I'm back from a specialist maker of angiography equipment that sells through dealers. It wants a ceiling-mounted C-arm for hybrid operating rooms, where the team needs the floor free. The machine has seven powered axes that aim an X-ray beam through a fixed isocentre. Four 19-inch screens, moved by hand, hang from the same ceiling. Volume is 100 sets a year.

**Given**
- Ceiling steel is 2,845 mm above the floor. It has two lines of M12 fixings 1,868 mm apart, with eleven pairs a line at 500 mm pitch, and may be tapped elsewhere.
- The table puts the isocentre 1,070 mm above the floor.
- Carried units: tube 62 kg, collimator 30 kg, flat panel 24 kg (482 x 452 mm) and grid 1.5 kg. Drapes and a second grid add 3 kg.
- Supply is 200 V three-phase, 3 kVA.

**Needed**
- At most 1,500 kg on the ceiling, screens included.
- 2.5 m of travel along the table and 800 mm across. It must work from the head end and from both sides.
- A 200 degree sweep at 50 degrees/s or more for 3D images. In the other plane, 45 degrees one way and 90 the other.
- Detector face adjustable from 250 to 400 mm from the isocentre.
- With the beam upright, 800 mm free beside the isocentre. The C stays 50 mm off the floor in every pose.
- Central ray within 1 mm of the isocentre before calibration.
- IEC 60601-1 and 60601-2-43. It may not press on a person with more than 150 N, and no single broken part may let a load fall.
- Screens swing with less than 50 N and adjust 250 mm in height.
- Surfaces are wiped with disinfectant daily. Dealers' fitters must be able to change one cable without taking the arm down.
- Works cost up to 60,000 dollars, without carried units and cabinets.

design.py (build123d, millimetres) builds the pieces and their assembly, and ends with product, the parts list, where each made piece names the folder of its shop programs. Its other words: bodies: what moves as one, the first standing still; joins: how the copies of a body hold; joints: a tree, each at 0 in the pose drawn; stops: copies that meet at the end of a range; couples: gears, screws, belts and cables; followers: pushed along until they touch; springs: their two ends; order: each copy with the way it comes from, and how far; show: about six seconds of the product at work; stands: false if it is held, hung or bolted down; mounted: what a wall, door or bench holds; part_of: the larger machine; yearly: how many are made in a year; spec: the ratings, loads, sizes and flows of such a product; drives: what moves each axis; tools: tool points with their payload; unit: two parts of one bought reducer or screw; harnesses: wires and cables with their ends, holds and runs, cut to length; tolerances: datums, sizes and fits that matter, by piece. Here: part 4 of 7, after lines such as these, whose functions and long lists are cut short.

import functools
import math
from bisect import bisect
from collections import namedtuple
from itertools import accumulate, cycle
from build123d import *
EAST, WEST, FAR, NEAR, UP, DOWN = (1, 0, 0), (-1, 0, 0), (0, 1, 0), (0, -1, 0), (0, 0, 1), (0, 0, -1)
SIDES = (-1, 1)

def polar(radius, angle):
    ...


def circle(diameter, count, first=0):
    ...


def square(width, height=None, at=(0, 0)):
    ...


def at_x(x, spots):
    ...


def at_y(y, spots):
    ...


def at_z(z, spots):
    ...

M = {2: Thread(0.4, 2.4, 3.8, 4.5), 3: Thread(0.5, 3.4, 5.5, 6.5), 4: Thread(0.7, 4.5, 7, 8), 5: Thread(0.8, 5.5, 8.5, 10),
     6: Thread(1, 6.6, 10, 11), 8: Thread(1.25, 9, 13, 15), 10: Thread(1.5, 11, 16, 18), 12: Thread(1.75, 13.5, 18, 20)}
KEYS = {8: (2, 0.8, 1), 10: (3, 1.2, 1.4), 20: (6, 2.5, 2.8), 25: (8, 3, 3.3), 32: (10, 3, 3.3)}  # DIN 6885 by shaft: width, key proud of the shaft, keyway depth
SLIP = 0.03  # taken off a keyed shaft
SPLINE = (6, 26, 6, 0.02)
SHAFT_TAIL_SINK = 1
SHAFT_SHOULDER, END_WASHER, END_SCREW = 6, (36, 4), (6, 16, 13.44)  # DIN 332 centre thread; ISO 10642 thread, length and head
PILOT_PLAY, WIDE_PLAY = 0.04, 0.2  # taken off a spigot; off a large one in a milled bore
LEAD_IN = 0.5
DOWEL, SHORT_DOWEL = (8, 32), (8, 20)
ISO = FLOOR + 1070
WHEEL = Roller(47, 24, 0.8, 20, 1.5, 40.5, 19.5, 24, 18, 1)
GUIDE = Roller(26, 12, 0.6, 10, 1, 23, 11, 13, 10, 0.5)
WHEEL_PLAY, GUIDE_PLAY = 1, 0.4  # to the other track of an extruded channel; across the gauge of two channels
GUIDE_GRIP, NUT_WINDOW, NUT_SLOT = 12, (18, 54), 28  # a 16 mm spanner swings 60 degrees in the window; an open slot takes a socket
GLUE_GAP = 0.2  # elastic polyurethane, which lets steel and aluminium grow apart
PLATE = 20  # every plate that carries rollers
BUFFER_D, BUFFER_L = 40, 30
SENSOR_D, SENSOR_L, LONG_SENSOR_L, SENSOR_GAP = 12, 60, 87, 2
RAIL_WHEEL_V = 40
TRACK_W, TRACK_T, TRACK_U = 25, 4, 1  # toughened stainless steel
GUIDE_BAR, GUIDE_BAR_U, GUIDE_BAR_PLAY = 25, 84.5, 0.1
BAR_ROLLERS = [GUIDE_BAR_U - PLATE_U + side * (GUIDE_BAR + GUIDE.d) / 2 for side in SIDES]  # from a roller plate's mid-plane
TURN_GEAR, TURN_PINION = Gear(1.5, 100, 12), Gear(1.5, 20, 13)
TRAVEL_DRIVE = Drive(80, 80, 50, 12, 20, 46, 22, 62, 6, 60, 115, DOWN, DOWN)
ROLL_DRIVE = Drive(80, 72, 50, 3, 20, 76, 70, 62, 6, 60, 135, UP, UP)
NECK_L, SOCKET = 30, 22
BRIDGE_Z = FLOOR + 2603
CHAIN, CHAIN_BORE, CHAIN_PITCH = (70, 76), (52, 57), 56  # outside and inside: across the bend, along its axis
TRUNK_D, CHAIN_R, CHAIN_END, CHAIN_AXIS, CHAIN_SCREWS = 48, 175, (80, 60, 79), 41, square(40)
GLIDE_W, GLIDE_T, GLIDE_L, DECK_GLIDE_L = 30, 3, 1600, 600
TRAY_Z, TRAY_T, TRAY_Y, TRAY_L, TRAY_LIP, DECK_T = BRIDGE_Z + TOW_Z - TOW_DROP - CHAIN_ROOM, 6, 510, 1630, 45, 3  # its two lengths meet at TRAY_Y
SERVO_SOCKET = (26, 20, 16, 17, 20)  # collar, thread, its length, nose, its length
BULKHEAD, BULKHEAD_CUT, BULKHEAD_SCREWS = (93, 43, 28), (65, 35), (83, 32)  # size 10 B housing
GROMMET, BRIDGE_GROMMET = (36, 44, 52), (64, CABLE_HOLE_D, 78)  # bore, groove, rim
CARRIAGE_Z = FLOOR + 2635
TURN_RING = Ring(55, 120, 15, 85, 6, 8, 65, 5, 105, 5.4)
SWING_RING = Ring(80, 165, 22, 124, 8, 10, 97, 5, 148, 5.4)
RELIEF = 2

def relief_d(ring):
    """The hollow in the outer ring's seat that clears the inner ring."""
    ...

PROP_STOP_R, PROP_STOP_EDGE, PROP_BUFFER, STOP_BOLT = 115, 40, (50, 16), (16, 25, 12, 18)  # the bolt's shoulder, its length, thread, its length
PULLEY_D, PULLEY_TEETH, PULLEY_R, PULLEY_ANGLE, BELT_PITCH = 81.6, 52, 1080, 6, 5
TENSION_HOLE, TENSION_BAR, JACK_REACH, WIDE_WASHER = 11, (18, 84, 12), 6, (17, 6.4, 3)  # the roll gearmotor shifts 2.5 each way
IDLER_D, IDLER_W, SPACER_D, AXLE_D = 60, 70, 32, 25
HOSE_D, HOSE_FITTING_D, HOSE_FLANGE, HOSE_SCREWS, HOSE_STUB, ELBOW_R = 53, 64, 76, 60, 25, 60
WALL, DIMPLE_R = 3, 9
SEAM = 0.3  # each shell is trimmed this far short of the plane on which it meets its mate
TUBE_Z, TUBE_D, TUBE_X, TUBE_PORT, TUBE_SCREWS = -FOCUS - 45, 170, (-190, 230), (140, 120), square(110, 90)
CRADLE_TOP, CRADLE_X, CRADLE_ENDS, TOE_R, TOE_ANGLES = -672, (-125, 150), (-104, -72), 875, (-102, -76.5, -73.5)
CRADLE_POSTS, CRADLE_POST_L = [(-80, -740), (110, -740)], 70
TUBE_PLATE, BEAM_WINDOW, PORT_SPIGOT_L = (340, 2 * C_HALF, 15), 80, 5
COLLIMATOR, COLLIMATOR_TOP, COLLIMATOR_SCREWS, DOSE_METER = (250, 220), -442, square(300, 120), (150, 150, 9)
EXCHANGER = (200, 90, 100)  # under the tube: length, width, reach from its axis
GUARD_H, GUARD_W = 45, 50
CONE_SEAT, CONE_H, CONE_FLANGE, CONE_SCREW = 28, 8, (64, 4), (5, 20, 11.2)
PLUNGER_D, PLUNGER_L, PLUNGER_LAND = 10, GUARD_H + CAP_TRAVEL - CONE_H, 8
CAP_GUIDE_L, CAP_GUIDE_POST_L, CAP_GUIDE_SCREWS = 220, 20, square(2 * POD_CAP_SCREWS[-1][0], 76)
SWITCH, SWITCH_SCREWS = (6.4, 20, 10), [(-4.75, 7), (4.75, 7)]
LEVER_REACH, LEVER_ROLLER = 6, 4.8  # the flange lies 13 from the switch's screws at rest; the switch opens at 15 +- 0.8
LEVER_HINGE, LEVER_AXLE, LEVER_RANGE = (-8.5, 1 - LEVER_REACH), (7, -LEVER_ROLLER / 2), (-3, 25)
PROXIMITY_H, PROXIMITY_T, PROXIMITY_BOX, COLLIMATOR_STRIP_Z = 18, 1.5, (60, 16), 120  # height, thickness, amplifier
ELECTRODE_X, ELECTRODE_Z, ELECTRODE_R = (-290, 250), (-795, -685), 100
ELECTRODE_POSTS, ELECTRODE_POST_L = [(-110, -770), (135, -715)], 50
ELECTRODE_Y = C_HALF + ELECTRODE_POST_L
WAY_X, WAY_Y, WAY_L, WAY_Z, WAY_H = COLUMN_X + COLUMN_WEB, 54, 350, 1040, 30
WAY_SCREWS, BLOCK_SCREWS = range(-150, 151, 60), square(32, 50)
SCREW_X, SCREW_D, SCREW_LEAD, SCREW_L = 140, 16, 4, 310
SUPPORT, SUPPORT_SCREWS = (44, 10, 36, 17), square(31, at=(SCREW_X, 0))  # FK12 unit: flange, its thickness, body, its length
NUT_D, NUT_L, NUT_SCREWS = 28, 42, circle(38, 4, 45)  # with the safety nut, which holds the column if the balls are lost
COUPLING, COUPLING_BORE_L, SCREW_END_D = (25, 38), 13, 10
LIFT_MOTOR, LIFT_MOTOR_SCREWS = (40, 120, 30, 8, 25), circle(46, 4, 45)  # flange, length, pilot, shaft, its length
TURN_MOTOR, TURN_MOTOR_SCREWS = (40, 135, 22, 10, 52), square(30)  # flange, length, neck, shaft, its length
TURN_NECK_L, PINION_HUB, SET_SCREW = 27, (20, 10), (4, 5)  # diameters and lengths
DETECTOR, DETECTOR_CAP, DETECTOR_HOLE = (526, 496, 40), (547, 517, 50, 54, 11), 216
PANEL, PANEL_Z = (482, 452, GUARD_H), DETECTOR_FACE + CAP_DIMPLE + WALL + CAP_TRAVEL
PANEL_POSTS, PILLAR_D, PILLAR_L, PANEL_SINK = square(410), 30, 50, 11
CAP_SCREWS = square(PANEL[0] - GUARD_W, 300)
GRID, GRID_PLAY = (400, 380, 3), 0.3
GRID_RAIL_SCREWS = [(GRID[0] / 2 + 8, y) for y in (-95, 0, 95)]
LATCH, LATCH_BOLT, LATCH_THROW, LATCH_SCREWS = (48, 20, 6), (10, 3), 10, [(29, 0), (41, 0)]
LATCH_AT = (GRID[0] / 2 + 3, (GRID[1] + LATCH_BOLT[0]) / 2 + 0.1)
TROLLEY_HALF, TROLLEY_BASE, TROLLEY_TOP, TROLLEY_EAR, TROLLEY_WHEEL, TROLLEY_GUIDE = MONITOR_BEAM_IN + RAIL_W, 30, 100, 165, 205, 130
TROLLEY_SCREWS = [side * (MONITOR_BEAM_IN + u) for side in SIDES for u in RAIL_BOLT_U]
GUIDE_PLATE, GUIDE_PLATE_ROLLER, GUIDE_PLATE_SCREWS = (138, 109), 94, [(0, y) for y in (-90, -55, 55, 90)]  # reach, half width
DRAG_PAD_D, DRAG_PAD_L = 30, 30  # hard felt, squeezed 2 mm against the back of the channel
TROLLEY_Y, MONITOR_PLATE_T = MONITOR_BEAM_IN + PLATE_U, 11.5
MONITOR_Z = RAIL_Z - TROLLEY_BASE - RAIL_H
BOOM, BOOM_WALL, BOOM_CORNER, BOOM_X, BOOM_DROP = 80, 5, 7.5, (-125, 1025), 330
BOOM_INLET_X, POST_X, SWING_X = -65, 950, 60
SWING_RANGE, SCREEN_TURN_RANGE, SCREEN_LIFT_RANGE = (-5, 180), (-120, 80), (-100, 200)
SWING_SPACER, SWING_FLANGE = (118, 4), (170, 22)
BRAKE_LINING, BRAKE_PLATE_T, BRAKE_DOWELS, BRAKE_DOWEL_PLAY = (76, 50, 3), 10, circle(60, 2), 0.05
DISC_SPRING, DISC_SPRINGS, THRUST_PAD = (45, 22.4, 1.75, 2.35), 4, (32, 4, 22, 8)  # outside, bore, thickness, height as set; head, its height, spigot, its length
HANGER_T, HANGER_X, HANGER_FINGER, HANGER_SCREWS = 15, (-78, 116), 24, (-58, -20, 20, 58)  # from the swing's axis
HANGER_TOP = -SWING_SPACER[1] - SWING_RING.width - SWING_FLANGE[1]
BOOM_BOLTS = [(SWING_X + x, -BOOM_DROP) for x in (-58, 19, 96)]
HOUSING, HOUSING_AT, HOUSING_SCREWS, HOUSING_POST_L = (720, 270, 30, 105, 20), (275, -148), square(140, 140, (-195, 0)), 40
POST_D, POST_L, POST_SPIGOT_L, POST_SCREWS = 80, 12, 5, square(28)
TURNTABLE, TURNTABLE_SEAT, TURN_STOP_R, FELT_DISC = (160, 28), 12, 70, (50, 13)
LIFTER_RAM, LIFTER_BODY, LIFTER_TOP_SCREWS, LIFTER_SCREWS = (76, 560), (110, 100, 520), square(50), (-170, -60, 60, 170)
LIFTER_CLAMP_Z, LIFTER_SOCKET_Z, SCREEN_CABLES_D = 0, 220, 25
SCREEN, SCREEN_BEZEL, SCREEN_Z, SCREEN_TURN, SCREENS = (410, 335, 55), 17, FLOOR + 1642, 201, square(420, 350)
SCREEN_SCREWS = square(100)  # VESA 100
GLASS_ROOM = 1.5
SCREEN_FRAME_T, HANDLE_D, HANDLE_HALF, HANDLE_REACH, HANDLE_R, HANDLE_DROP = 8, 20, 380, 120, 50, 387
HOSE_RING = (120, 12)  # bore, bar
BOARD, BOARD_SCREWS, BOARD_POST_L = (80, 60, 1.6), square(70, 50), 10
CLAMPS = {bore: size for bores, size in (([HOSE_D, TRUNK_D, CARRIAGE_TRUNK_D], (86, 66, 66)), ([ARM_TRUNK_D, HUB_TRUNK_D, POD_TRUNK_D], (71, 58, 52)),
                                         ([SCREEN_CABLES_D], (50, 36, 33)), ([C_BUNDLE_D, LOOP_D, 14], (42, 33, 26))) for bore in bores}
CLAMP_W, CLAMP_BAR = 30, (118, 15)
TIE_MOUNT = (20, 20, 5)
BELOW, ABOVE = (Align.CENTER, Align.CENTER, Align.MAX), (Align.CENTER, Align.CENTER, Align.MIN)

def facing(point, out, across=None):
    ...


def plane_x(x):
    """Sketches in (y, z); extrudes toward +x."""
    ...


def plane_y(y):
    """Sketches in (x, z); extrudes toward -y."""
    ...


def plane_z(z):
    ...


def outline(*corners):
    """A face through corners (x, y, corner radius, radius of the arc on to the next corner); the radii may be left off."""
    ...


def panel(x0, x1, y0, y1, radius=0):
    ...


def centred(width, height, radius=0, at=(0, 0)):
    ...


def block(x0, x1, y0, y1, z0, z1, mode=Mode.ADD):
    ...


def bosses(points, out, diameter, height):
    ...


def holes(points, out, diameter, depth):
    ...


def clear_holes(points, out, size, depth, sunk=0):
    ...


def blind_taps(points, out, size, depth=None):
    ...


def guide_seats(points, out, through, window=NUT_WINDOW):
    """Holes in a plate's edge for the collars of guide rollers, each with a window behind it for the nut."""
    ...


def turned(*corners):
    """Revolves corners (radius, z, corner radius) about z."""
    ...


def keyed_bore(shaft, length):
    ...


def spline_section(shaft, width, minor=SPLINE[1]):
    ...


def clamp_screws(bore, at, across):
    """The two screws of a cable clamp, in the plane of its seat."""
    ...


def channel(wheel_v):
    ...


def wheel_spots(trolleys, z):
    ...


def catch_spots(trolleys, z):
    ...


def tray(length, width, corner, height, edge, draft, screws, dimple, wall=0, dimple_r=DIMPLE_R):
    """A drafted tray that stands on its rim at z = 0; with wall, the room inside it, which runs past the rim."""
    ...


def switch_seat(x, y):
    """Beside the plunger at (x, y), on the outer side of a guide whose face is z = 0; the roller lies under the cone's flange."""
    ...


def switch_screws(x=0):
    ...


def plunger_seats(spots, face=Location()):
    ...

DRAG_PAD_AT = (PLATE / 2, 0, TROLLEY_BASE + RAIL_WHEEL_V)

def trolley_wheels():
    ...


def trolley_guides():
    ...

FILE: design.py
def make_trolley_plate():
    half = [(TROLLEY_HALF, 0, 3), (TROLLEY_HALF, TROLLEY_TOP, 5), (TROLLEY_EAR, TROLLEY_TOP, 5), (TROLLEY_EAR, TROLLEY_BASE, 12),
            (DRAG_PAD_D, TROLLEY_BASE, 12), (DRAG_PAD_D, TROLLEY_TOP, 5)]
    with BuildPart() as plate:
        extrude(plane_x(-PLATE / 2) * outline(*half, *[(-y, z, radius) for y, z, radius in half[::-1]]), PLATE)
        holes(trolley_wheels(), EAST, WHEEL.collar, PLATE)
        holes([DRAG_PAD_AT], EAST, 8, PLATE)
        guide_seats(trolley_guides(), UP, EAST, (TROLLEY_BASE, NUT_SLOT))
        blind_taps(at_z(0, GUIDE_PLATE_SCREWS), DOWN, 8, 16)
        blind_taps([(0, y, 0) for y in TROLLEY_SCREWS], DOWN, 10)
        for side in SIDES:
            blind_taps([(0, side * TROLLEY_HALF, TROLLEY_BASE + RAIL_WHEEL_V)], (0, side, 0), 8, 15)
    return plate.part


def guide_plate_rollers():
    return [(x, side * GUIDE_PLATE_ROLLER, 0) for side in SIDES for x in BAR_ROLLERS]


def make_guide_plate():
    """Hangs under the monitor bridge's left trolley, and carries its rollers on the guide bar."""
    reach, half = GUIDE_PLATE
    with BuildPart() as plate:
        extrude(panel(-PLATE / 2 - 2, reach, -half, half, 8), -GUIDE_GRIP)
        clear_holes(at_z(0, GUIDE_PLATE_SCREWS), UP, 8, GUIDE_GRIP)
        holes(guide_plate_rollers(), UP, GUIDE.collar, GUIDE_GRIP)
    return plate.part


def hanger_screws():
    return [(x, side * (BOOM + HANGER_T) / 2) for x in HANGER_SCREWS for side in SIDES]


def swing_screws():
    return [(SWING_X + x, y) for x, y in circle(SWING_RING.inner_circle, SWING_RING.count, 90)]


def swing_stops():
    """Screws under the carriage, whose heads the hangers' fingers meet."""
    along, across = HANGER_X[1] - HANGER_FINGER / 2, BOOM / 2 + HANGER_T + M[10].head / 2
    return [Vector(SWING_X, 0) + Vector(along, side * across).rotate(Axis.Z, end) for side, end in zip(SIDES, SWING_RANGE)]


def make_monitor_carriage():
    with BuildPart() as plate:
        extrude(centred(2 * TROLLEY_HALF, 2 * TROLLEY_Y + 30, 8), MONITOR_PLATE_T)
        clear_holes([(x, side * TROLLEY_Y, 0) for x in TROLLEY_SCREWS for side in SIDES], DOWN, 10, MONITOR_PLATE_T)
        clear_holes(at_z(0, swing_screws()), DOWN, SWING_RING.thread, MONITOR_PLATE_T)
        holes([(SWING_X + x, y, 0) for x, y in BRAKE_DOWELS], DOWN, DOWEL[0] + BRAKE_DOWEL_PLAY, MONITOR_PLATE_T)
        holes([*swing_stops(), (SWING_X, 0, 0)], DOWN, 10, MONITOR_PLATE_T)
    return plate.part


def make_swing_spacer():
    with BuildPart() as spacer:
        Cylinder(SWING_SPACER[0] / 2, SWING_SPACER[1], align=BELOW)
        Hole(SWING_RING.bore / 2)
        clear_holes(at_z(0, circle(SWING_RING.inner_circle, SWING_RING.count, 90)), UP, SWING_RING.thread, SWING_SPACER[1])
    return spacer.part


def make_swing_flange():
    """Hangs on the swing bearing's outer ring, and carries the two hangers."""
    diameter, height = SWING_FLANGE
    with BuildPart() as flange:
        Cylinder(diameter / 2, height, align=ABOVE)
        holes([(0, 0, height)], UP, relief_d(SWING_RING), RELIEF)
        holes(at_z(0, circle(SWING_RING.outer_circle, SWING_RING.count, 90)), DOWN, SWING_RING.thread, height)
        clear_holes(at_z(height, hanger_screws()), UP, 8, height, height / 2)
    return flange.part


def make_brake_plate():
    """Rubs on the lining; its two dowels slide in the carriage, and keep it from turning."""
    with BuildPart() as plate:
        Cylinder(BRAKE_LINING[0] / 2, BRAKE_PLATE_T, align=ABOVE)
        holes(at_z(0, BRAKE_DOWELS), DOWN, DOWEL[0], BRAKE_PLATE_T)
    return plate.part


def thrust_pad_profile():
    head, height, spigot, length = THRUST_PAD
    return [(0, -height), (head / 2, -height), (head / 2, 0), (spigot / 2, 0), (spigot / 2, length - LEAD_IN), (spigot / 2 - LEAD_IN, length), (0, length)]


def make_thrust_pad():
    """Centres the disc springs, and takes the tip of the brake's screw."""
    with BuildPart() as pad:
        turned(*thrust_pad_profile())
    return pad.part


def housing_posts():
    return [(HOUSING_AT[0] + x, HOUSING_AT[1] + z) for x, z in HOUSING_SCREWS]


def make_boom_hanger():
    face, low, (back, front) = HANGER_T / 2, -BOOM_DROP - BOOM / 2, (SWING_X + x for x in HANGER_X)
    with BuildPart() as hanger:
        extrude(plane_y(face) * outline((back, low, 5), (front, low, 5), (front, -2, 3), (front - HANGER_FINGER, -2, 3),
                                        (front - HANGER_FINGER, HANGER_TOP, 5), (back, HANGER_TOP, 5)), HANGER_T)
        blind_taps([(SWING_X + x, 0, HANGER_TOP) for x in HANGER_SCREWS], UP, 8)
        clear_holes(at_y(face, BOOM_BOLTS), FAR, 10, HANGER_T)
        holes(at_y(face, housing_posts()), FAR, 5, HANGER_T)
    return hanger.part


def boom_section(inset=0):
    return centred(BOOM - 2 * inset, BOOM - 2 * inset, BOOM_CORNER - inset)


def make_boom():
    with BuildPart() as boom:
        extrude(plane_x(BOOM_X[0]) * (boom_section() - boom_section(BOOM_WALL)), BOOM_X[1] - BOOM_X[0])
        clear_holes([(x, BOOM / 2, 0) for x, _ in BOOM_BOLTS], FAR, 10, BOOM)
        clear_holes([(POST_X + x, y, BOOM / 2) for x, y in POST_SCREWS], UP, 8, BOOM, BOOM_WALL)  # the heads pass the upper wall, and bear on the lower one
        holes([(BOOM_INLET_X, -BOOM / 2, 0)], NEAR, HOSE_D + 3, BOOM_WALL)
        holes(at_y(-BOOM / 2, square(HOSE_SCREWS, at=(BOOM_INLET_X, 0))), NEAR, 5, BOOM_WALL)
        holes([(POST_X - TURN_STOP_R, 0, -BOOM / 2)], DOWN, 10, BOOM_WALL)
    return boom.part


def housing_body(wall=0):
    return tray(*HOUSING, 3, HOUSING_SCREWS, HOUSING[3] - BOOM / 2 - HANGER_T - HOUSING_POST_L - WALL, wall)


def housing_notch():
    room = SWING_FLANGE[0] / 2 + 1
    return panel(SWING_X - room - HOUSING_AT[0], SWING_X + HANGER_X[1] + 3 - HOUSING_AT[0], -20, room)


def make_boom_housing():
    with BuildPart() as cover:
        add(housing_body())
        split(bisect_by=plane_z(SEAM), keep=Keep.TOP)
        add(housing_body(WALL), mode=Mode.SUBTRACT)
        extrude(Plane.XZ * housing_notch(), HOUSING[1], both=True, mode=Mode.SUBTRACT)
        clear_holes(at_z(0, HOUSING_SCREWS), DOWN, 5, HOUSING[3])
    return cover.part


SCREEN_DROP = MONITOR_Z - TROLLEY_BASE - MONITOR_PLATE_T - BOOM_DROP - BOOM / 2 - SCREEN_Z
TURNTABLE_Z = -POST_L - TURN_RING.width + TURNTABLE_SEAT - TURNTABLE[1]


def screen_post_profile():
    spigot, low = (TURN_RING.bore - PILOT_PLAY) / 2, -POST_L - POST_SPIGOT_L
    return [(0, low), (spigot - LEAD_IN, low), (spigot, low + LEAD_IN), (spigot, -POST_L), (POST_D / 2, -POST_L), (POST_D / 2, 0), (0, 0)]


def make_screen_post():
    """Hangs under the boom's end, and carries the inner ring of the screens' bearing."""
    with BuildPart() as post:
        turned(*screen_post_profile())
        holes(at_z(0, POST_SCREWS), UP, 8, POST_L + POST_SPIGOT_L)
        clear_holes(at_z(0, circle(TURN_RING.inner_circle, TURN_RING.count)), UP, TURN_RING.thread, POST_L, POST_L / 2)
    return post.part


def turn_stops():
    """Screws in the turntable's rim, whose heads meet one under the boom."""
    apart = 2 * math.degrees(math.asin(M[10].head / 2 / TURN_STOP_R))
    return [polar(TURN_STOP_R, 180 - SCREEN_TURN - end - side * apart) for side, end in zip(SIDES, SCREEN_TURN_RANGE)]


def make_turntable():
    """Joins the lifting column to the outer ring of the screens' bearing."""
    diameter, height = TURNTABLE
    with BuildPart() as table:
        Cylinder(diameter / 2, height, align=ABOVE)
        holes([(0, 0, height)], UP, TURN_RING.outer + WIDE_PLAY, TURNTABLE_SEAT)
        holes([(0, 0, height)], UP, relief_d(TURN_RING), TURNTABLE_SEAT + RELIEF)
        holes(at_z(0, circle(TURN_RING.outer_circle, TURN_RING.count)), DOWN, TURN_RING.thread, height)
        clear_holes(at_z(height, LIFTER_TOP_SCREWS), UP, 8, height, height - 7)
        holes(at_z(height, turn_stops()), UP, 10, height)
    return table.part


def make_screen_frame():
    wide, high = SCREENS[-1][0] + 70, SCREENS[-1][1] + 62
    half = [(HANDLE_HALF + 20, -HANDLE_DROP - 20, 15), (HANDLE_HALF + 20, -HANDLE_DROP + 55, 15), (50, -HANDLE_DROP + 55, 30), (50, -high, 30), (wide, -high, 10), (wide, high, 10)]
    with BuildPart() as frame:
        extrude(outline(*half, *[(-x, y, radius) for x, y, radius in half[::-1]]), SCREEN_FRAME_T)
        for side in SIDES:
            extrude(centred(200, 190, 30, (side * 140, 0)), SCREEN_FRAME_T, mode=Mode.SUBTRACT)
        holes(at_z(0, SCREENS), DOWN, 70, SCREEN_FRAME_T)
        clear_holes([(x + u, y + v, 0) for x, y in SCREENS for u, v in SCREEN_SCREWS], DOWN, 4, SCREEN_FRAME_T)
        clear_holes([(0, y, 0) for y in LIFTER_SCREWS] + [(side * HANDLE_HALF, -HANDLE_DROP, 0) for side in SIDES], DOWN, 8, SCREEN_FRAME_T)
    return frame.part


def make_screen_handle():
    with BuildPart() as handle:
        with BuildLine() as path:
            FilletPolyline((-HANDLE_HALF, 0, 0), (-HANDLE_HALF, 0, HANDLE_REACH), (HANDLE_HALF, 0, HANDLE_REACH), (HANDLE_HALF, 0, 0), radius=HANDLE_R)
        with BuildSketch(Pos(-HANDLE_HALF, 0, 0)):
            Circle(HANDLE_D / 2)
        sweep(path=path.line)
        blind_taps([(side * HANDLE_HALF, 0, 0) for side in SIDES], DOWN, 8)
    return handle.part


# ---------------------------------------------------------------- board

def input_nets(socket):
    return "+24VS", f"IN{socket}A", "GND", f"IN{socket}B"


def make_node_board():
    with BuildPart() as board:
        Box(*BOARD, align=ABOVE)
        holes(at_z(0, BOARD_SCREWS), DOWN, 3.2, BOARD[2])
    return board.part


# ---------------------------------------------------------------- bought units

def make_roller(roller):
    """The stud's shoulder lies on z = 0, with the tyre above it."""
    with BuildPart() as part:
        with Locations((0, 0, roller.face)):
            Cylinder(roller.d / 2, roller.width, align=ABOVE)
        chamfer(part.edges().filter_by(GeomType.CIRCLE), LEAD_IN)
        Cylinder(0.35 * roller.d, roller.width + 2 * roller.face, align=ABOVE)
        Cylinder(roller.stud / 2, roller.length, align=BELOW)
        bosses([(roller.throw, 0, 0)], DOWN, roller.collar, roller.collar_l)
    return part.part


def make_outer_ring(ring):
    pitch, groove, middle = ring.pitch / 2 + 0.25, ring.roller * 0.707, ring.width / 2
    with BuildPart() as part:
        turned((pitch, 0), (ring.outer / 2, 0), (ring.outer / 2, ring.width), (pitch, ring.width), (pitch, middle + groove), (pitch + groove, middle), (pitch, middle - groove))
        clear_holes(at_z(ring.width, circle(ring.outer_circle, ring.count)), UP, ring.thread, ring.width, ring.sink)
    return part.part


def make_inner_ring(ring):
    """The row of crossed rollers is drawn as one ridge on this ring."""
    pitch, ridge, middle, bore, edge = ring.pitch / 2, ring.roller * 0.707, ring.width / 2, ring.bore / 2, ring.width / 20
    with BuildPart() as part:
        turned((bore + edge, 0), (pitch - 0.25, 0), (pitch - 0.25, middle - ridge), (pitch, middle - ridge), (pitch + ridge, middle), (pitch, middle + ridge),
               (pitch - 0.25, middle + ridge), (pitch - 0.25, ring.width), (bore + edge, ring.width), (bore, ring.width - edge), (bore, edge))
        holes(at_z(0, circle(ring.inner_circle, ring.count)), DOWN, ring.thread, ring.width)
    return part.part


def make_gearbox(drive, through=False):
    """The output face lies on z = 0, and the input points along x. A through shaft lies open in the back face."""
    with BuildPart() as box:
        extrude(centred(drive.box, drive.box, 6), -drive.depth)
        extrude(plane_x(drive.box / 2) * centred(drive.motor, drive.motor, 10, (0, -drive.depth / 2)), NECK_L)
        Cylinder((drive.pilot - PILOT_PLAY) / 2, drive.pilot_l, align=ABOVE)
        add(shaft_journal(drive.shaft + SHAFT_SHOULDER, drive.pilot_l, 0.03, drive.depth * through), mode=Mode.SUBTRACT)
        for z, out in ((0, UP), (-drive.depth, DOWN)):
            holes(at_z(z, square(drive.square)), out, drive.bolt, 2.5 * drive.bolt)
    return box.part


def shaft_journal(shaft, length, play=0, tail=0):
    radius = shaft / 2 + play
    with BuildPart() as journal:
        turned((0, -30 - play), (radius + 3, -30 - play), (radius + 3, -10 + play), (radius, -10 + play), (radius, length), (0, length))
        if tail:
            Cylinder(radius, tail, align=BELOW)
    return journal.part


def shaft_key(shaft, end, hub):
    width, proud, _ = KEYS[shaft]
    block(shaft / 2 - proud, shaft / 2 + proud, -width / 2, width / 2, end - hub + 1, end - 1)


def make_output_shaft(drive):
    """Ends just inside the hub, so that the end washer draws the hub against the shoulder."""
    end = drive.shaft_l - LEAD_IN
    with BuildPart() as part:
        add(shaft_journal(drive.shaft + SHAFT_SHOULDER, drive.shaft_l - drive.hub))
        Cylinder((drive.shaft - SLIP) / 2, end, align=ABOVE)
        chamfer(part.edges().sort_by(Axis.Z)[-1], LEAD_IN)
        shaft_key(drive.shaft, end, drive.hub - LEAD_IN)
        holes([(0, 0, end)], UP, *END_SCREW[:2])
    return part.part


def make_splined_shaft(drive):
    shoulder, end, tips = drive.shaft_l - drive.hub, drive.shaft_l - LEAD_IN, drive.shaft - 2 * WIDE_PLAY
    with BuildPart() as part:
        extrude(plane_z(shoulder) * spline_section(tips, SPLINE[2] + SPLINE[3]), end - shoulder, UP)
        chamfer(part.edges().group_by(Axis.Z)[-1], LEAD_IN)
        add(shaft_journal(drive.shaft + SHAFT_SHOULDER, shoulder, tail=drive.depth - SHAFT_TAIL_SINK))
        holes([(0, 0, end)], UP, *END_SCREW[:2])
    return part.part


def make_turn_output_shaft():
    shaft, length = TURN_MOTOR[3:]
    with BuildPart() as part:
        add(shaft_journal(shaft - SLIP, length))
        chamfer(part.edges().sort_by(Axis.Z)[-1], LEAD_IN)
        shaft_key(shaft, length, TURN_PINION.width)
    return part.part


def make_end_washer():
    (diameter, thickness), bore, head = END_WASHER, M[END_SCREW[0]].clear / 2, END_SCREW[2] / 2
    with BuildPart() as washer:
        turned((bore, 0), (diameter / 2, 0), (diameter / 2, thickness), (head, thickness), (bore, thickness - head + bore))
    return washer.part


def make_countersunk_screw(size, length, head):
    with BuildPart() as screw:
        turned((0, -length), (size / 2, -length), (size / 2, (size - head) / 2), (head / 2, 0), (0, 0))
        extrude(hexagon(2 * size / 3), -0.4 * size, mode=Mode.SUBTRACT)
    return screw.part


def make_wide_washer():
    with BuildPart() as washer:
        Cylinder(WIDE_WASHER[0] / 2, WIDE_WASHER[2], align=ABOVE)
        Hole(WIDE_WASHER[1] / 2)
    return washer.part


def socket_root(drive):
    return Vector(drive.box / 2 + NECK_L + drive.motor_l - 18, 0, -drive.depth / 2) + Vector(drive.side) * (drive.motor / 2 + SOCKET / 2 - 4)


def motor_body(flange, length):
    """Winding, brake and encoder cap, along +z."""
    with BuildPart() as body:
        extrude(centred(flange, flange, flange / 4), 0.55 * length)
        extrude(plane_z(0.55 * length) * centred(flange - 2, flange - 2, flange / 3), 0.2 * length)
        extrude(plane_z(0.75 * length) * centred(flange - 4, flange - 4, flange / 4), 0.25 * length)
    return body.part


def angled_socket(root, out, size):
    with Locations(root):
        Box(size, size, size)
    bosses([root], out, size - 5, size)


def make_servo(drive):
    with BuildPart() as motor:
        with Locations(facing((drive.box / 2 + NECK_L, 0, -drive.depth / 2), EAST, FAR)):
            add(motor_body(drive.motor, drive.motor_l))
        angled_socket(socket_root(drive), drive.out, SOCKET)
    return motor.part


LIFT_SOCKET, TURN_SOCKET = (0, 28.8, -106), (-9, 30.5, -84)


def make_lift_motor():
    flange, length, pilot, shaft, _ = LIFT_MOTOR
    with BuildPart() as motor:
        with Locations(Rot(180, 0, 0)):
            add(motor_body(flange, length))
        holes(at_z(0, LIFT_MOTOR_SCREWS), UP, 9, length)
        extrude(centred(flange, flange, 2), -5)
        clear_holes(at_z(0, LIFT_MOTOR_SCREWS), UP, 4, 5)
        Cylinder((pilot - PILOT_PLAY) / 2, 2.5, align=ABOVE)
        add(shaft_journal(shaft, 2.5, 0.03), mode=Mode.SUBTRACT)
        angled_socket(LIFT_SOCKET, EAST, SOCKET)
    return motor.part


def make_lift_motor_shaft():
    with BuildPart() as part:
        add(shaft_journal(*LIFT_MOTOR[3:]))
        shaft_key(*LIFT_MOTOR[3:], COUPLING_BORE_L)
    return part.part


def make_turn_motor():
    flange, length, neck, shaft, _ = TURN_MOTOR
    with BuildPart() as motor:
        extrude(centred(flange, flange, 3), -50)
        with Locations(Pos(0, 0, -50) * Rot(180, 0, 0)):
            add(motor_body(flange, length - 50))
        Cylinder((neck - PILOT_PLAY) / 2, TURN_NECK_L, align=ABOVE)
        add(shaft_journal(shaft - SLIP, TURN_NECK_L, 0.03), mode=Mode.SUBTRACT)
        holes(at_z(0, TURN_MOTOR_SCREWS), UP, 4, 12)
        angled_socket(TURN_SOCKET, EAST, SOCKET)
    return motor.part


def make_ball_screw():
    with BuildPart() as screw:
        turned((0, -51), (SCREW_END_D / 2, -51), (SCREW_END_D / 2, -36), (9, -36), (9, -27), (6, -27), (6, 0), (SCREW_D / 2, 0), (SCREW_D / 2, SCREW_L), (0, SCREW_L))
        shaft_key(SCREW_END_D, COUPLING_BORE_L - 51, COUPLING_BORE_L)
    return screw.part


def make_ball_nut():
    with BuildPart() as nut:
        Cylinder(24, 10, align=BELOW)
        Box(40, 48, 10, align=BELOW, mode=Mode.INTERSECT)
        Cylinder(NUT_D / 2, NUT_L, align=ABOVE)
        Hole(SCREW_D / 2)
        holes(at_z(0, NUT_SCREWS), UP, 5, 10)
    return nut.part


def make_screw_support():
    flange, thickness, body, length = SUPPORT
    with BuildPart() as support:
        extrude(centred(flange, flange, 5), thickness)
        Cylinder((body - PILOT_PLAY) / 2, length, align=BELOW)
        Hole(6.02)
        clear_holes([(x - SCREW_X, y, thickness) for x, y in SUPPORT_SCREWS], UP, 4, thickness, 4)
    return support.part


def make_coupling():
    """Keyed to both shafts; its jaws still drive if the spider fails. Drawn without the spider, and without the slit and screw in each hub."""
    diameter, length = COUPLING
    with BuildPart() as coupling:
        Cylinder(diameter / 2, length, align=ABOVE)
        for shaft, place in ((LIFT_MOTOR[3], Location()), (SCREW_END_D, facing((0, 0, length), DOWN, EAST))):
            with Locations(place):
                keyed_bore(shaft, COUPLING_BORE_L)
    return coupling.part


def make_guide_rail():
    """Size 20 profile rail along y, on z = 0."""
    with BuildPart() as rail:
        extrude(Plane.XZ * guide_section(0), WAY_L / 2, both=True)
        clear_holes([(0, along, 17.5) for along in WAY_SCREWS], UP, 5, 17.5, 8.5)
    return rail.part


def guide_section(play):
    half = [(10 + play, 0), (10 + play, 6), (7.3 + play, 8.5), (7.3 + play, 11), (10 + play, 13.5), (10 + play, 17.5 + play)]
    return outline(*half, *[(-x, z) for x, z in half[::-1]])


def make_guide_block():
    with BuildPart() as part:
        block(-22, 22, -32.6, 32.6, 4.6, WAY_H)
        block(-21, 21, -46.1, 46.1, 4.6, WAY_H - 1)
        extrude(Plane.XZ * guide_section(0.03), 50, both=True, mode=Mode.SUBTRACT)
        holes(at_z(WAY_H, BLOCK_SCREWS), UP, 5, 8.5)
    return part.part


def make_pulley():
    """A flange stands between the two belts. Drawn to the tips of its teeth."""
    with BuildPart() as pulley:
        Cylinder(PULLEY_D / 2, IDLER_W, align=ABOVE)
        bosses([(0, 0, z) for z in (0, IDLER_W / 2 - 1, IDLER_W - 2)], UP, PULLEY_D + 14, 2)
        keyed_bore(ROLL_DRIVE.shaft, IDLER_W)
    return pulley.part


def make_idler():
    with BuildPart() as idler:
        Cylinder(IDLER_D / 2, IDLER_W - 2)
        Cylinder(SPACER_D / 2, IDLER_W)
        Hole(AXLE_D / 2)
        chamfer(idler.edges().filter_by(GeomType.CIRCLE).group_by(SortBy.RADIUS)[0], LEAD_IN)
    return idler.part


def make_clamp(bore):
    """Stands on z = 0; the cable runs along y."""
    length, height, _ = CLAMPS[bore]
    with BuildPart() as clamp:
        Box(length, CLAMP_W, height, align=ABOVE)
        holes([(0, CLAMP_W / 2, height / 2)], FAR, bore, CLAMP_W)
        clear_holes(at_z(0, clamp_screws(bore, (0, 0), (1, 0))), DOWN, 6, height)
    return clamp.part


def fitting_section():
    return Face(Wire.make_circle(HOSE_FITTING_D / 2), [Wire.make_circle(HOSE_D / 2)])


def make_hose_fitting(length):
    with BuildPart() as fitting:
        extrude(centred(HOSE_FLANGE, HOSE_FLANGE, 8), 5)
        Hole(HOSE_D / 2)
        clear_holes(at_z(0, square(HOSE_SCREWS)), DOWN, 5, 5)
        extrude(fitting_section(), length)
    return fitting.part


def make_hose_elbow():
    with BuildPart() as elbow:
        add(make_hose_fitting(HOSE_STUB))
        revolve(plane_z(HOSE_STUB) * fitting_section(), Axis((ELBOW_R, 0, HOSE_STUB), FAR), 90)
        extrude(facing((ELBOW_R, 0, HOSE_STUB + ELBOW_R), EAST) * fitting_section(), CLAMP_W)
    return elbow.part


def make_hose_ring():
    bore, bar = HOSE_RING
    with BuildPart() as ring:
        Cylinder(4, 10, align=BELOW)
        Cylinder(bar * 0.75, bar, align=ABOVE)
        with Locations(facing((0, 0, bore / 2 + bar + 2), FAR, UP)):
            Torus((bore + bar) / 2, bar / 2)
    return ring.part


def make_glide_strip(length):
    with BuildPart() as strip:
        block(-GLIDE_W / 2, GLIDE_W / 2, -length / 2, length / 2, 0, GLIDE_T)
    return strip.part


def make_chain_end():
    """Stands on z = 0; its strain relief grips the cables, which run along y."""
    with BuildPart() as link:
        extrude(centred(*CHAIN_END[:2], 5), CHAIN_END[2])
        holes([(0, CHAIN_END[1] / 2, CHAIN_AXIS)], FAR, TRUNK_D, CHAIN_END[1])
        holes(at_z(0, CHAIN_SCREWS), DOWN, 6, 15)
    return link.part


def make_chain(links, towed=False):
    """Starts along y; a towed length first bends back toward -x. Its links are drawn as one body, with a groove at each hinge."""
    length, size = links * CHAIN_PITCH, CHAIN[::-1]
    with BuildPart() as chain:
        with BuildLine() as path:
            if towed:
                CenterArc((-CHAIN_R, 0), CHAIN_R, 0, 180)
                Line((-2 * CHAIN_R, 0), (-2 * CHAIN_R, math.pi * CHAIN_R - length))
            else:
                Line((0, 0), (0, length))
        line = path.wire()
        hinges = [Plane(line @ (k / links), x_dir=UP, z_dir=line % (k / links)) for k in range(links)]
        sweep(hinges[0] * (centred(*size) - centred(*CHAIN_BORE[::-1])), line)
        groove = (centred(*[side + 2 for side in size]) - centred(*[side - 6 for side in size])).face()
        extrude([hinge * groove for hinge in hinges[1:]], 1.5, both=True, mode=Mode.SUBTRACT)
    return chain.part


def make_servo_socket():
    collar, size, threaded, nose, length = SERVO_SOCKET
    with BuildPart() as socket:
        turned((0, -threaded), (size / 2, -threaded), (size / 2, 0), (collar / 2, 0), (collar / 2, 3), (nose / 2, 3), (nose / 2, length), (0, length))
    return socket.part


def make_tie_mount():
    """Stands on z = 0; the cable runs along x, and the tie passes under the bridge."""
    with BuildPart() as mount:
        extrude(centred(*TIE_MOUNT[:2], 2), 1.5)
        Box(10, 5, TIE_MOUNT[2], align=ABOVE)
        block(-3, 3, -3, 3, 1.5, 3.5, Mode.SUBTRACT)
    return mount.part


def make_buffer(diameter=BUFFER_D, length=BUFFER_L):
    with BuildPart() as buffer:
        Cylinder(diameter / 2, length, align=ABOVE)
        fillet(buffer.edges().sort_by(Axis.Z)[-1], 3)
        Cylinder(4, 12, align=BELOW)
    return buffer.part


def make_ring_buffer():
    with BuildPart() as buffer:
        Cylinder(PROP_BUFFER[0] / 2, PROP_BUFFER[1], align=ABOVE)
        Hole(STOP_BOLT[0] / 2)
    return buffer.part


def make_sensor(length):
    """The sensing face lies on z = 0."""
    with BuildPart() as sensor:
        Cylinder(SENSOR_D / 2, length, align=ABOVE)
        chamfer(sensor.edges().filter_by(GeomType.CIRCLE), LEAD_IN)
    return sensor.part


def make_stop_button():
    with BuildPart() as button:
        turned((0, -26), (10, -26), (10, 0), (17, 0), (17, 38), (10, 38), (10, 46), (20, 46), (20, 58, 6), (0, 58))
    return button.part


def make_bulkhead():
    with BuildPart() as housing:
        extrude(centred(*BULKHEAD[:2], 4), 4)
        extrude(centred(73, BULKHEAD[1], 5), BULKHEAD[2])
        clear_holes(at_z(0, square(*BULKHEAD_SCREWS)), DOWN, 4, 4)
    return housing.part


def make_grommet(diameters=GROMMET, wall=DECK_T):
    bore, groove, rim = (d / 2 for d in diameters)
    with BuildPart() as grommet:
        turned((bore, -3, 1), (rim, -3, 1), (rim, 0), (groove, 0), (groove, wall), (rim, wall), (rim, wall + 3, 1), (bore, wall + 3, 1))
    return grommet.part


TUBE_SOCKETS = {"anode": (-36, 36, 46), "cathode": (36, 36, 46), "stator": (0, -8, 24), "flow": (-48, -16, 18), "return": (48, -16, 18),
                "pump": (32, -50, 16)}  # y, z, diameter
TUBE_EARTH = (0, -42)


def port_spigot(z, way):
    radius, end = (BEAM_WINDOW - PILOT_PLAY) / 2, z + way * PORT_SPIGOT_L
    turned((0, z), (radius, z), (radius, end - way * LEAD_IN), (radius - LEAD_IN, end), (0, end))


def make_xray_tube():
    with BuildPart() as tube:
        bosses([(TUBE_X[0], 0, 0)], EAST, TUBE_D, TUBE_X[1] - TUBE_X[0])
        fillet(tube.edges().filter_by(GeomType.CIRCLE), 8)
        extrude(centred(*TUBE_PORT, 12), CRADLE_TOP - TUBE_Z)
        extrude(centred(*EXCHANGER[:2], 12), -EXCHANGER[2])
        port_spigot(CRADLE_TOP - TUBE_Z, 1)
        holes([(0, 0, CRADLE_TOP - TUBE_Z + PORT_SPIGOT_L)], UP, 50, 15)
        holes(at_z(CRADLE_TOP - TUBE_Z, TUBE_SCREWS), UP, 8, 20)
        for y, z, diameter in TUBE_SOCKETS.values():
            bosses([(TUBE_X[1], y, z)], EAST, diameter, 10)
        holes(at_x(TUBE_X[1], [TUBE_EARTH]), EAST, 6, 15)
    return tube.part


COLLIMATOR_H = COLLIMATOR_TOP - CRADLE_TOP - TUBE_PLATE[2]
COLLIMATOR_SOCKET = (COLLIMATOR[0] / 2, 0, 35)

def make_collimator():
    with BuildPart() as unit:
        extrude(centred(*COLLIMATOR, 15), COLLIMATOR_H)
        extrude(centred(TUBE_PLATE[0] - 10, 150, 10), 10)
        port_spigot(0, -1)
        bosses([COLLIMATOR_SOCKET], EAST, 16, 10)
        clear_holes(at_z(0, COLLIMATOR_SCREWS), DOWN, 8, 10)
        holes(at_z(COLLIMATOR_H, CAP_GUIDE_SCREWS), UP, 6, 16)
    return unit.part


def make_dose_meter():
    with BuildPart() as meter:
        extrude(centred(*DOSE_METER[:2], 10), DOSE_METER[2])
    return meter.part


PANEL_HUMP, PANEL_PLUGS = (-200, -130, -70, 70, 34), {"panel": (-25, 18), "image": (25, 18)}


def make_flat_panel():
    with BuildPart() as unit:
        extrude(centred(*PANEL[:2], 15), PANEL[2])
        extrude(plane_z(PANEL[2]) * panel(*PANEL_HUMP[:4], 6), PANEL_HUMP[4])
        bosses([(PANEL_HUMP[1], y, PANEL[2] + z) for y, z in PANEL_PLUGS.values()], EAST, 16, 8)
        clear_holes(at_z(0, PANEL_POSTS), DOWN, 8, PANEL[2], PANEL_SINK)
        plunger_seats(CAP_SCREWS, Rot(180, 0, 0))
    return unit.part


def make_proximity_sensor(length, width):
    box_l, box_t = PROXIMITY_BOX
    with BuildPart() as sensor:
        extrude(centred(length + 2 * PROXIMITY_T, width + 2 * PROXIMITY_T, 15 + PROXIMITY_T) - centred(length, width, 15), PROXIMITY_H)
        block(-box_l / 2, box_l / 2, width / 2, width / 2 + box_t, 0, PROXIMITY_H)
    return sensor.part


def make_pod_sensor():
    """A band that lies behind both flanks and the nose of the pod's covers."""
    (nose, tail), (low, high), (box_l, box_t) = ELECTRODE_X, ELECTRODE_Z, PROXIMITY_BOX
    plan = lambda more: outline((tail, -ELECTRODE_Y - more), (tail, ELECTRODE_Y + more),
                                *[(nose - more, -side * (ELECTRODE_Y + more), ELECTRODE_R + more) for side in SIDES])
    with BuildPart() as sensor:
        extrude(plane_z(low) * (plan(PROXIMITY_T) - plan(0)), high - low, UP)
        block(tail - box_l, tail, -ELECTRODE_Y, box_t - ELECTRODE_Y, high - PROXIMITY_H, high)
        for side in SIDES:
            clear_holes(at_y(side * ELECTRODE_Y, ELECTRODE_POSTS), (0, -side, 0), 5, PROXIMITY_T)
            holes(at_y(side * ELECTRODE_Y, CRADLE_POSTS), (0, -side, 0), 20, PROXIMITY_T)
    return sensor.part


def make_grid():
    with BuildPart() as grid:
        extrude(centred(*GRID[:2], 2), GRID[2])
        chamfer(grid.edges().group_by(Axis.Z)[-1], LEAD_IN)
    return grid.part


def make_grid_latch():
    """Stands on z = 0; the bolt comes out toward -x."""
    (length, width, height), (bolt_w, bolt_t) = LATCH, LATCH_BOLT
    with BuildPart() as case:
        extrude(panel(0, length, -width / 2, width / 2, 3), height)
        fillet(case.edges().group_by(Axis.Z)[-1], 1.5)
        block(0, 12 + LATCH_THROW, -bolt_w / 2 - 0.05, bolt_w / 2 + 0.05, 0.45, bolt_t + 0.55, Mode.SUBTRACT)
        block(4, 10 + LATCH_THROW, -3.1, 3.1, bolt_t, height, Mode.SUBTRACT)
        holes(at_z(0, LATCH_SCREWS), DOWN, 4, height)
    return case.part


def make_grid_latch_bolt():
    """Bevelled on its outer side, so that the grid pushes it back on the way in."""
    half, thickness = LATCH_BOLT[0] / 2, LATCH_BOLT[1]
    with BuildPart() as bolt:
        extrude(plane_z(0.5) * outline((1 - LATCH_THROW, -half), (12, -half), (12, half), (-2, half), (1 - LATCH_THROW, 1 - half)), thickness)
        extrude(plane_z(thickness) * panel(4, 10, -3, 3, 1), LATCH[2] + 2 - thickness)
    return bolt.part


def make_switch_case():
    """Its side lies on x = 0; the cone's flange is at z = 0, above it."""
    with BuildPart() as case:
        block(0, SWITCH[0], -SWITCH[1] / 2, SWITCH[1] / 2, -LEVER_REACH - SWITCH[2], -LEVER_REACH)
        clear_holes([(0, y, -LEVER_REACH - back) for y, back in SWITCH_SCREWS], WEST, 2, SWITCH[0])
    return case.part


def make_switch_lever():
    (root_y, root_z), (tip_y, tip_z) = LEVER_HINGE, LEVER_AXLE
    with BuildPart() as lever:
        extrude(plane_x(1.2) * outline((root_y, root_z - 0.3), (tip_y, tip_z - 0.3), LEVER_AXLE, LEVER_HINGE), 4)
        bosses(at_x(1.2, [LEVER_HINGE]), EAST, 2, 4)
        bosses(at_x(1.2, [LEVER_AXLE]), EAST, LEVER_ROLLER, 4)
    return lever.part


def make_monitor():
    """Its back lies on z = 0."""
    width, height, depth = SCREEN
    with BuildPart() as monitor:
        extrude(centred(width - 90, height - 90, 20), depth / 2)
        extrude(plane_z(depth / 2) * centred(width, height, 8), depth / 2)
        extrude(plane_z(depth) * centred(width - 2 * SCREEN_BEZEL, height - 2 * SCREEN_BEZEL), -4, mode=Mode.SUBTRACT)
        bosses([(0, 0, 0)], DOWN, 16, SCREEN_FRAME_T)
        holes(at_z(0, SCREEN_SCREWS), DOWN, 4, 12)
    return monitor.part


def make_monitor_glass():
    with BuildPart() as glass:
        extrude(plane_z(SCREEN[2] - 4) * centred(*(size - 2 * (SCREEN_BEZEL + GLASS_ROOM) for size in SCREEN[:2])), 2)
    return glass.part


def make_boom_plug():
    """Drawn without its ribs."""
    with BuildPart() as plug:
        extrude(boom_section(), 5)
        extrude(boom_section(BOOM_WALL) - boom_section(BOOM_WALL + 2), -18)
    return plug.part


def make_boom_gland():
    with BuildPart() as gland:
        add(make_boom_plug())
        Cylinder(SCREEN_CABLES_D / 2 + 8, CLAMP_W, align=ABOVE)
        Hole(SCREEN_CABLES_D / 2)
    return gland.part


def make_felt_disc():
    with BuildPart() as disc:
        Cylinder(FELT_DISC[0] / 2, FELT_DISC[1], align=ABOVE)
    return disc.part


def make_brake_lining():
    with BuildPart() as lining:
        Cylinder(BRAKE_LINING[0] / 2, BRAKE_LINING[2], align=BELOW)
        Hole(BRAKE_LINING[1] / 2)
    return lining.part


def make_disc_springs():
    """Stacked in series, as set; drawn as one body."""
    outside, bore, thickness, height = DISC_SPRING
    with BuildPart() as stack:
        for k in range(DISC_SPRINGS):
            inner, outer = (k * height + (height - thickness) * ((k + edge) % 2) for edge in (0, 1))
            underside = [(bore / 2, inner), (bore / 2 + 1, inner), (outside / 2 - 1, outer), (outside / 2, outer)]
            turned(*underside, *[(r, z + thickness) for r, z in underside[::-1]])
    return stack.part


def make_lifter_ram():
    with BuildPart() as ram:
        extrude(centred(LIFTER_RAM[0], LIFTER_RAM[0], 18), -LIFTER_RAM[1])
        holes(at_z(0, LIFTER_TOP_SCREWS), UP, 8, 20)
    return ram.part


def lifter_taps():
    """For the screens' frame in front, and the cable clamp behind: where, the way they face, thread."""
    half = LIFTER_BODY[0] / 2
    return [([(half, 0, z) for z in LIFTER_SCREWS], EAST, 8), (at_x(-half, clamp_screws(SCREEN_CABLES_D, (0, LIFTER_CLAMP_Z), (1, 0))), WEST, 6)]


def make_lifter_body():
    depth, width, length = LIFTER_BODY
    with BuildPart() as body:
        extrude(centred(depth, width, 22), length / 2, both=True)
        extrude(plane_z(length / 2) * centred(LIFTER_RAM[0] + WIDE_PLAY, LIFTER_RAM[0] + WIDE_PLAY, 18), 40 - length, mode=Mode.SUBTRACT)
        bosses([(-depth / 2, 0, LIFTER_SOCKET_Z)], WEST, 16, 10)
        for points, out, size in lifter_taps():
            holes(points, out, size, 15)
    return body.part


def hexagon(flats):
    return Face(Wire.make_polygon(circle(flats / math.cos(math.pi / 6), 6)))


def make_screw(size, length):
    with BuildPart() as screw:
        turned((0, -length), (size / 2, -length), (size / 2, 0), (M[size].head / 2, 0), (M[size].head / 2, size), (0, size))
        extrude(plane_z(size) * hexagon(0.8 * size), -size / 2, mode=Mode.SUBTRACT)
    return screw.part


def make_cover_screw():
    """ISO 7380 M5 x 10."""
    with BuildPart() as screw:
        turned((0, -10), (2.5, -10), (2.5, 0), (4.75, 0), (4.75, 0.4, 0, -5), (1.9, 2.75), (0, 2.75))
        extrude(plane_z(2.75) * hexagon(3), -1.6, mode=Mode.SUBTRACT)
    return screw.part


def make_set_screw():
    size, length = SET_SCREW
    with BuildPart() as screw:
        Cylinder(size / 2, length, align=BELOW)
        chamfer(screw.edges().sort_by(Axis.Z)[0], LEAD_IN)
        extrude(hexagon(size / 2), -size / 2, mode=Mode.SUBTRACT)
    return screw.part


def make_stop_bolt():
    diameter, length, size, threaded = STOP_BOLT
    shoulder, head, top = (diameter - SLIP) / 2, 0.75 * diameter, length + 11
    with BuildPart() as screw:
        turned((0, -threaded), (size / 2, -threaded), (size / 2, 0), (shoulder, 0), (shoulder, length), (head, length), (head, top), (0, top))
        extrude(plane_z(top) * hexagon(diameter / 2), -6, mode=Mode.SUBTRACT)
    return screw.part


def make_nut(size, flats, height):
    with BuildPart() as nut:
        extrude(hexagon(flats), height)
        Hole(size / 2)
    return nut.part


LOCK_NUTS = {4: (7, 3.2, 5), 6: (10, 5.2, 7), 10: (16, 8.4, 11.4)}  # by thread: across flats, hexagon's height, whole height


def make_lock_nut(size):
    flats, body, height = LOCK_NUTS[size]
    with BuildPart() as nut:
        extrude(hexagon(flats), body)
        Cylinder(0.45 * flats, height, align=ABOVE)
        Hole(size / 2)
    return nut.part


STANDOFFS = {3: (5.5, 6), 5: (8, 8), 6: (10, 10)}  # by thread: across flats, length of the stud


def make_standoff(size, length):
    flats, stud = STANDOFFS[size]
    with BuildPart() as standoff:
        extrude(hexagon(flats), length)
        Cylinder(size / 2, stud, align=BELOW)
        holes([(0, 0, length)], UP, size, min(length - 1.5, 2.5 * size))
    return standoff.part


def make_dowel(diameter, length):
    with BuildPart() as pin:
        Cylinder(diameter / 2, length, align=ABOVE)
        chamfer(pin.edges().filter_by(GeomType.CIRCLE), LEAD_IN)
    return pin.part


# ---------------------------------------------------------------- where every copy goes, in the order of assembly

PLACES, BODIES, JOINS, TIE_MOUNTS, EARTHS, ROLES = {}, {"ceiling": []}, [], {}, {}, {}
HOME, AT_ISO, AT_BRIDGE, AT_CARRIAGE = Location(), Pos(0, 0, ISO), Pos(0, 0, BRIDGE_Z), Pos(0, 0, CARRIAGE_Z)


def way_of(place, way):
    return tuple(round(v, 6) + 0.0 for v in (place * Pos(way)).position - place.position)


def point_of(place, point=(0, 0, 0)):
    return tuple(round(v, 3) + 0.0 for v in (place * Pos(point)).position)


def copy_of(name, body, *places):
    """Registers copies of a piece on a body, and gives their names."""
    names = [f"{name}-{len(PLACES.setdefault(name, [])) + k + 1}" for k in range(len(places))]
    PLACES[name] += places
    BODIES.setdefault(body, []).extend(names)
    return names


def step(names, way=None, travel=150, **more):
    return {"put": names, **({"from": way, "travel": travel} if way else {}), **more}


def put(name, body, places, way=None, travel=150, **more):
    return step(copy_of(name, body, *(places if isinstance(places, list) else [places])), way, travel, **more)


def insert(name, body, points, out, place=HOME, travel=60):
    """Pieces that go in along their own z."""
    return put(name, body, [place * facing(point, out) for point in points], way_of(place, out), travel)


def screw(size, length, body, points, out, place=HOME, reach=10):
    return insert(f"Screw M{size}x{length}", body, points, out, place, length + reach)


def standoff(size, length, body, points, out, place=HOME):
    return insert(f"Standoff M{size}x{length}", body, points, out, place, 20)


def group(name, steps, way=None, travel=300, **more):
    return [{"group": name, "steps": steps}, step([f"@{name}"], way, travel, **more)]


def joined(first, second, how):
    JOINS.extend([name, second, how] for name in first["put"])
    return first


def last(name):
    return f"{name}-{len(PLACES[name])}"


def behind(points, out, distance):
    return [Vector(point) - Vector(out) * distance for point in points]


def set_roller(roller, point, out, toward, shift):
    """A roller whose collar lies at point, turned until its tyre has moved by shift toward its track."""
    throw = Vector(toward) * shift + Vector(out).cross(Vector(toward)) * math.sqrt(roller.throw ** 2 - shift ** 2)
    return facing(Vector(point) + throw, out, -throw)


def wheels(name, roller, play, body, points, out, towards, place, grip=PLATE):
    seats = [place * set_roller(roller, point, out, toward, play / 2) for point, toward in zip(points, cycle(towards))]
    return [put(name, body, seats, way_of(place, out), 60),
            put(f"Thin nut M{roller.stud}", body, [seat * facing((0, 0, -grip), DOWN) for seat in seats], way_of(place, -Vector(out)), 30)]


def bar_rollers(body, points, out, place):
    return wheels("Guide roller", GUIDE, -GUIDE_BAR_PLAY, body, points, out, (EAST, WEST), place, GUIDE_GRIP)


def guide_rollers(body, points, out, toward, play, place, travel=60):
    seats = [place * set_roller(GUIDE, point, out, toward, -play) for point in points]
    return [put("Guide roller", body, seats, way_of(place, out), travel),
            put(f"Thin nut M{GUIDE.stud}", body, [seat * facing((0, 0, -GUIDE_GRIP), DOWN) for seat in seats],
                path=[way_of(place, Vector(out) * (GUIDE_GRIP - GUIDE.length - 1)), way_of(place, Vector(toward) * -PLATE)])]


def trolleys(body, spots, z, to_face, out, towards, place):
    """Pairs of wheels on a roller plate, each with a catch between them."""
    along = (Vector(to_face([(1, 0)])[0]) - Vector(to_face([(0, 0)])[0]))
    return [*wheels("Wheel", WHEEL, WHEEL_PLAY, body, to_face(wheel_spots(spots, z)), out, towards, place),
            put("Catch", body, [place * facing(point, out, along) for point in to_face([(spot, z) for spot in spots])], way_of(place, out), 40),
            screw(8, 35, body, behind(to_face(catch_spots(spots, z)), out, PLATE), -Vector(out), place)]


def sensor(name, body, target, out, nut_from, place, nut_way=1):
    """A sensor that looks at target from out, with its lock nut nut_from the target."""
    return [insert(name, body, behind([target], out, -SENSOR_GAP), out, place, LONG_SENSOR_L),
            insert("Thin nut M12", body, behind([target], out, -nut_from), Vector(out) * nut_way, place, LONG_SENSOR_L)]


def gearmotor(kind, body, shaft_body, place, phase=0):
    return copy_of(f"{kind} gearbox", body, place) + copy_of(f"{kind} motor", body, place) + copy_of(f"{kind} output shaft", shaft_body, place * Rot(0, 0, phase))


def travel_drive(body, shaft_body, place):
    return [step(gearmotor("Travel", body, shaft_body, place), way_of(place, DOWN), 80), screw(6, 30, body, at_z(PLATE, square(TRAVEL_DRIVE.square)), UP, place)]


def end_washers(body, points, out, place):
    return [insert("End washer", body, points, out, place, 20), insert("End screw", body, behind(points, out, -END_WASHER[1]), out, place, 25)]


def on_shaft(name, body, drive, place):
    """A keyed wheel on a gearmotor's shaft."""
    return [put(name, body, place * Pos(0, 0, drive.shaft_l - drive.hub), way_of(place, UP), drive.hub + 20), *end_washers(body, [(0, 0, drive.shaft_l)], UP, place)]


def screw_length(least):
    """The next length of ISO 4762."""
    return next(length for length in (12, 16, *range(20, 70, 5), *range(70, 170, 10)) if length >= least)


def bolted(size, grip, body, points, out, place):
    """Screws through a stack that is grip thick, with lock nuts behind it."""
    return [screw(size, screw_length(grip + LOCK_NUTS[size][2] + M[size].pitch), body, points, out, place),
            insert(f"Lock nut M{size}", body, behind(points, out, grip), -Vector(out), place, 2.5 * size)]


def clamp(bore, body, place, sheet=0, reach=10):
    """Screwed into what it stands on, or bolted through it if that is a sheet."""
    height = CLAMPS[bore][1]
    heads = at_z(height, clamp_screws(bore, (0, 0), (1, 0)))
    return [put(f"Cable clamp {bore}", body, place, way_of(place, UP), reach + 20),
            *(bolted(6, height + sheet, body, heads, UP, place) if sheet else [screw(6, screw_length(height + 7), body, heads, UP, place, reach)])]


def chain_end(body, place, sheet):
    return [put("Chain end", body, place, way_of(place, UP), 30), screw(6, 16, body, at_z(-sheet, CHAIN_SCREWS), DOWN, place)]


def chain_steps(name, links, body, tower, place):
    """place lies in the middle of the fixed end link."""
    start = place * Pos(0, CHAIN_END[1] / 2, 0)
    return [put(f"Lying {name} chain", body, start, in_place="threaded"), put(f"Towed {name} chain", tower, start * Pos(0, links[0] * CHAIN_PITCH, 0), in_place="threaded")]


def glide_strips(name, body, owner, place, points, out):
    """They run along y of place."""
    return joined(put(name, body, [place * facing(point, out, Vector(FAR).cross(Vector(out))) for point in points], way_of(place, out), 30), last(owner), "glue")


def tie_mount(name, body, owner, place):
    stuck = joined(put("Tie mount", body, place, way_of(place, UP), 20), last(owner), "glue")
    TIE_MOUNTS[name] = last("Tie mount")
    return stuck


def earth_screw(body, owner, point, out, wire_way, place, reach=10, name=None):
    """Holds one ring terminal on bare metal of that link."""
    EARTHS[name or f"{body} earth"] = {"on": last(owner), "by": "ring M6", "at": point_of(place, point), "out": way_of(place, wire_way), "row": way_of(place, out)}
    return screw(6, 10, body, [point], out, place, reach)


def in_role(role, one):
    """Keeps the names of a step's copies for the joints and stops."""
    ROLES[role] = one["put"]
    return one


def node_board(body, place, post=BOARD_POST_L):
    return [standoff(3, post, body, at_z(0, BOARD_SCREWS), UP, place),
            put("Node board", body, place * Pos(0, 0, post), way_of(place, UP), 40),
            screw(3, 8, body, at_z(post + BOARD[2], BOARD_SCREWS), UP, place)]


def tracks(name, body, place, wheel_v, owner):
    low, high = channel(wheel_v)
    return joined(put(name, body, [place * Pos(TRACK_U, 0, v) for v in (low + GLUE_GAP, high - GLUE_GAP - TRACK_T)], way_of(place, WEST), 60), last(owner), "glue")


def cover_halves(name, body, points, sides=SIDES):
    return [one for side in sides for one in (
        put(f"{'Near' if side < 0 else 'Far'} {name}", body, AT_ISO, (0, side, 0), 400),
        insert("Cover screw", body, [(x, side * y, z) for x, y, z in points], (0, side, 0), AT_ISO, 20))]


def plunger_steps(body, cap_body, place, spots):
    """place lies on the face of what guides the plungers."""
    steps = []
    for seat in (place * switch_seat(*spot) for spot in spots):
        steps += [step(copy_of("Cap switch", body, seat) + copy_of("Cap switch lever", f"switch lever {len(PLACES['Cap switch'])}", seat), way_of(seat, EAST), 30),
                  screw(2, 10, body, switch_screws(SWITCH[0]), EAST, seat)]
    return [*steps, put("Cap cone", cap_body, [place * Pos(*spot, -GUARD_H) for spot in spots], way_of(place, DOWN), 30),
            insert("Cap plunger", cap_body, at_z(CONE_H - GUARD_H, spots), UP, place, PLUNGER_L), insert("Cone screw", cap_body, at_z(-GUARD_H - CONE_FLANGE[1], spots), DOWN, place, 30)]


def grid_steps(body, cap):
    """cap lies on the rim of the detector's cap."""
    faces = [cap * Pos(0, 0, DETECTOR_CAP[3]) * Rot(0, 0, turn) for turn in (0, 180)]
    steps = [one for face in faces for one in (put("Grid rail", body, face, way_of(face, UP), 30), screw(4, 8, body, at_z(-WALL, GRID_RAIL_SCREWS), DOWN, face))]
    steps.append(put("Grid", "grid", faces[0], way_of(cap, FAR), GRID[1]))
    for k, seat in enumerate((face * Pos(LATCH_AT) for face in faces), 1):
        steps += [step(copy_of("Grid latch", body, seat) + copy_of("Grid latch bolt", f"grid latch {k}", seat), way_of(seat, UP), 30),
                  screw(4, 8, body, at_z(-WALL, LATCH_SCREWS), DOWN, seat)]
    return steps
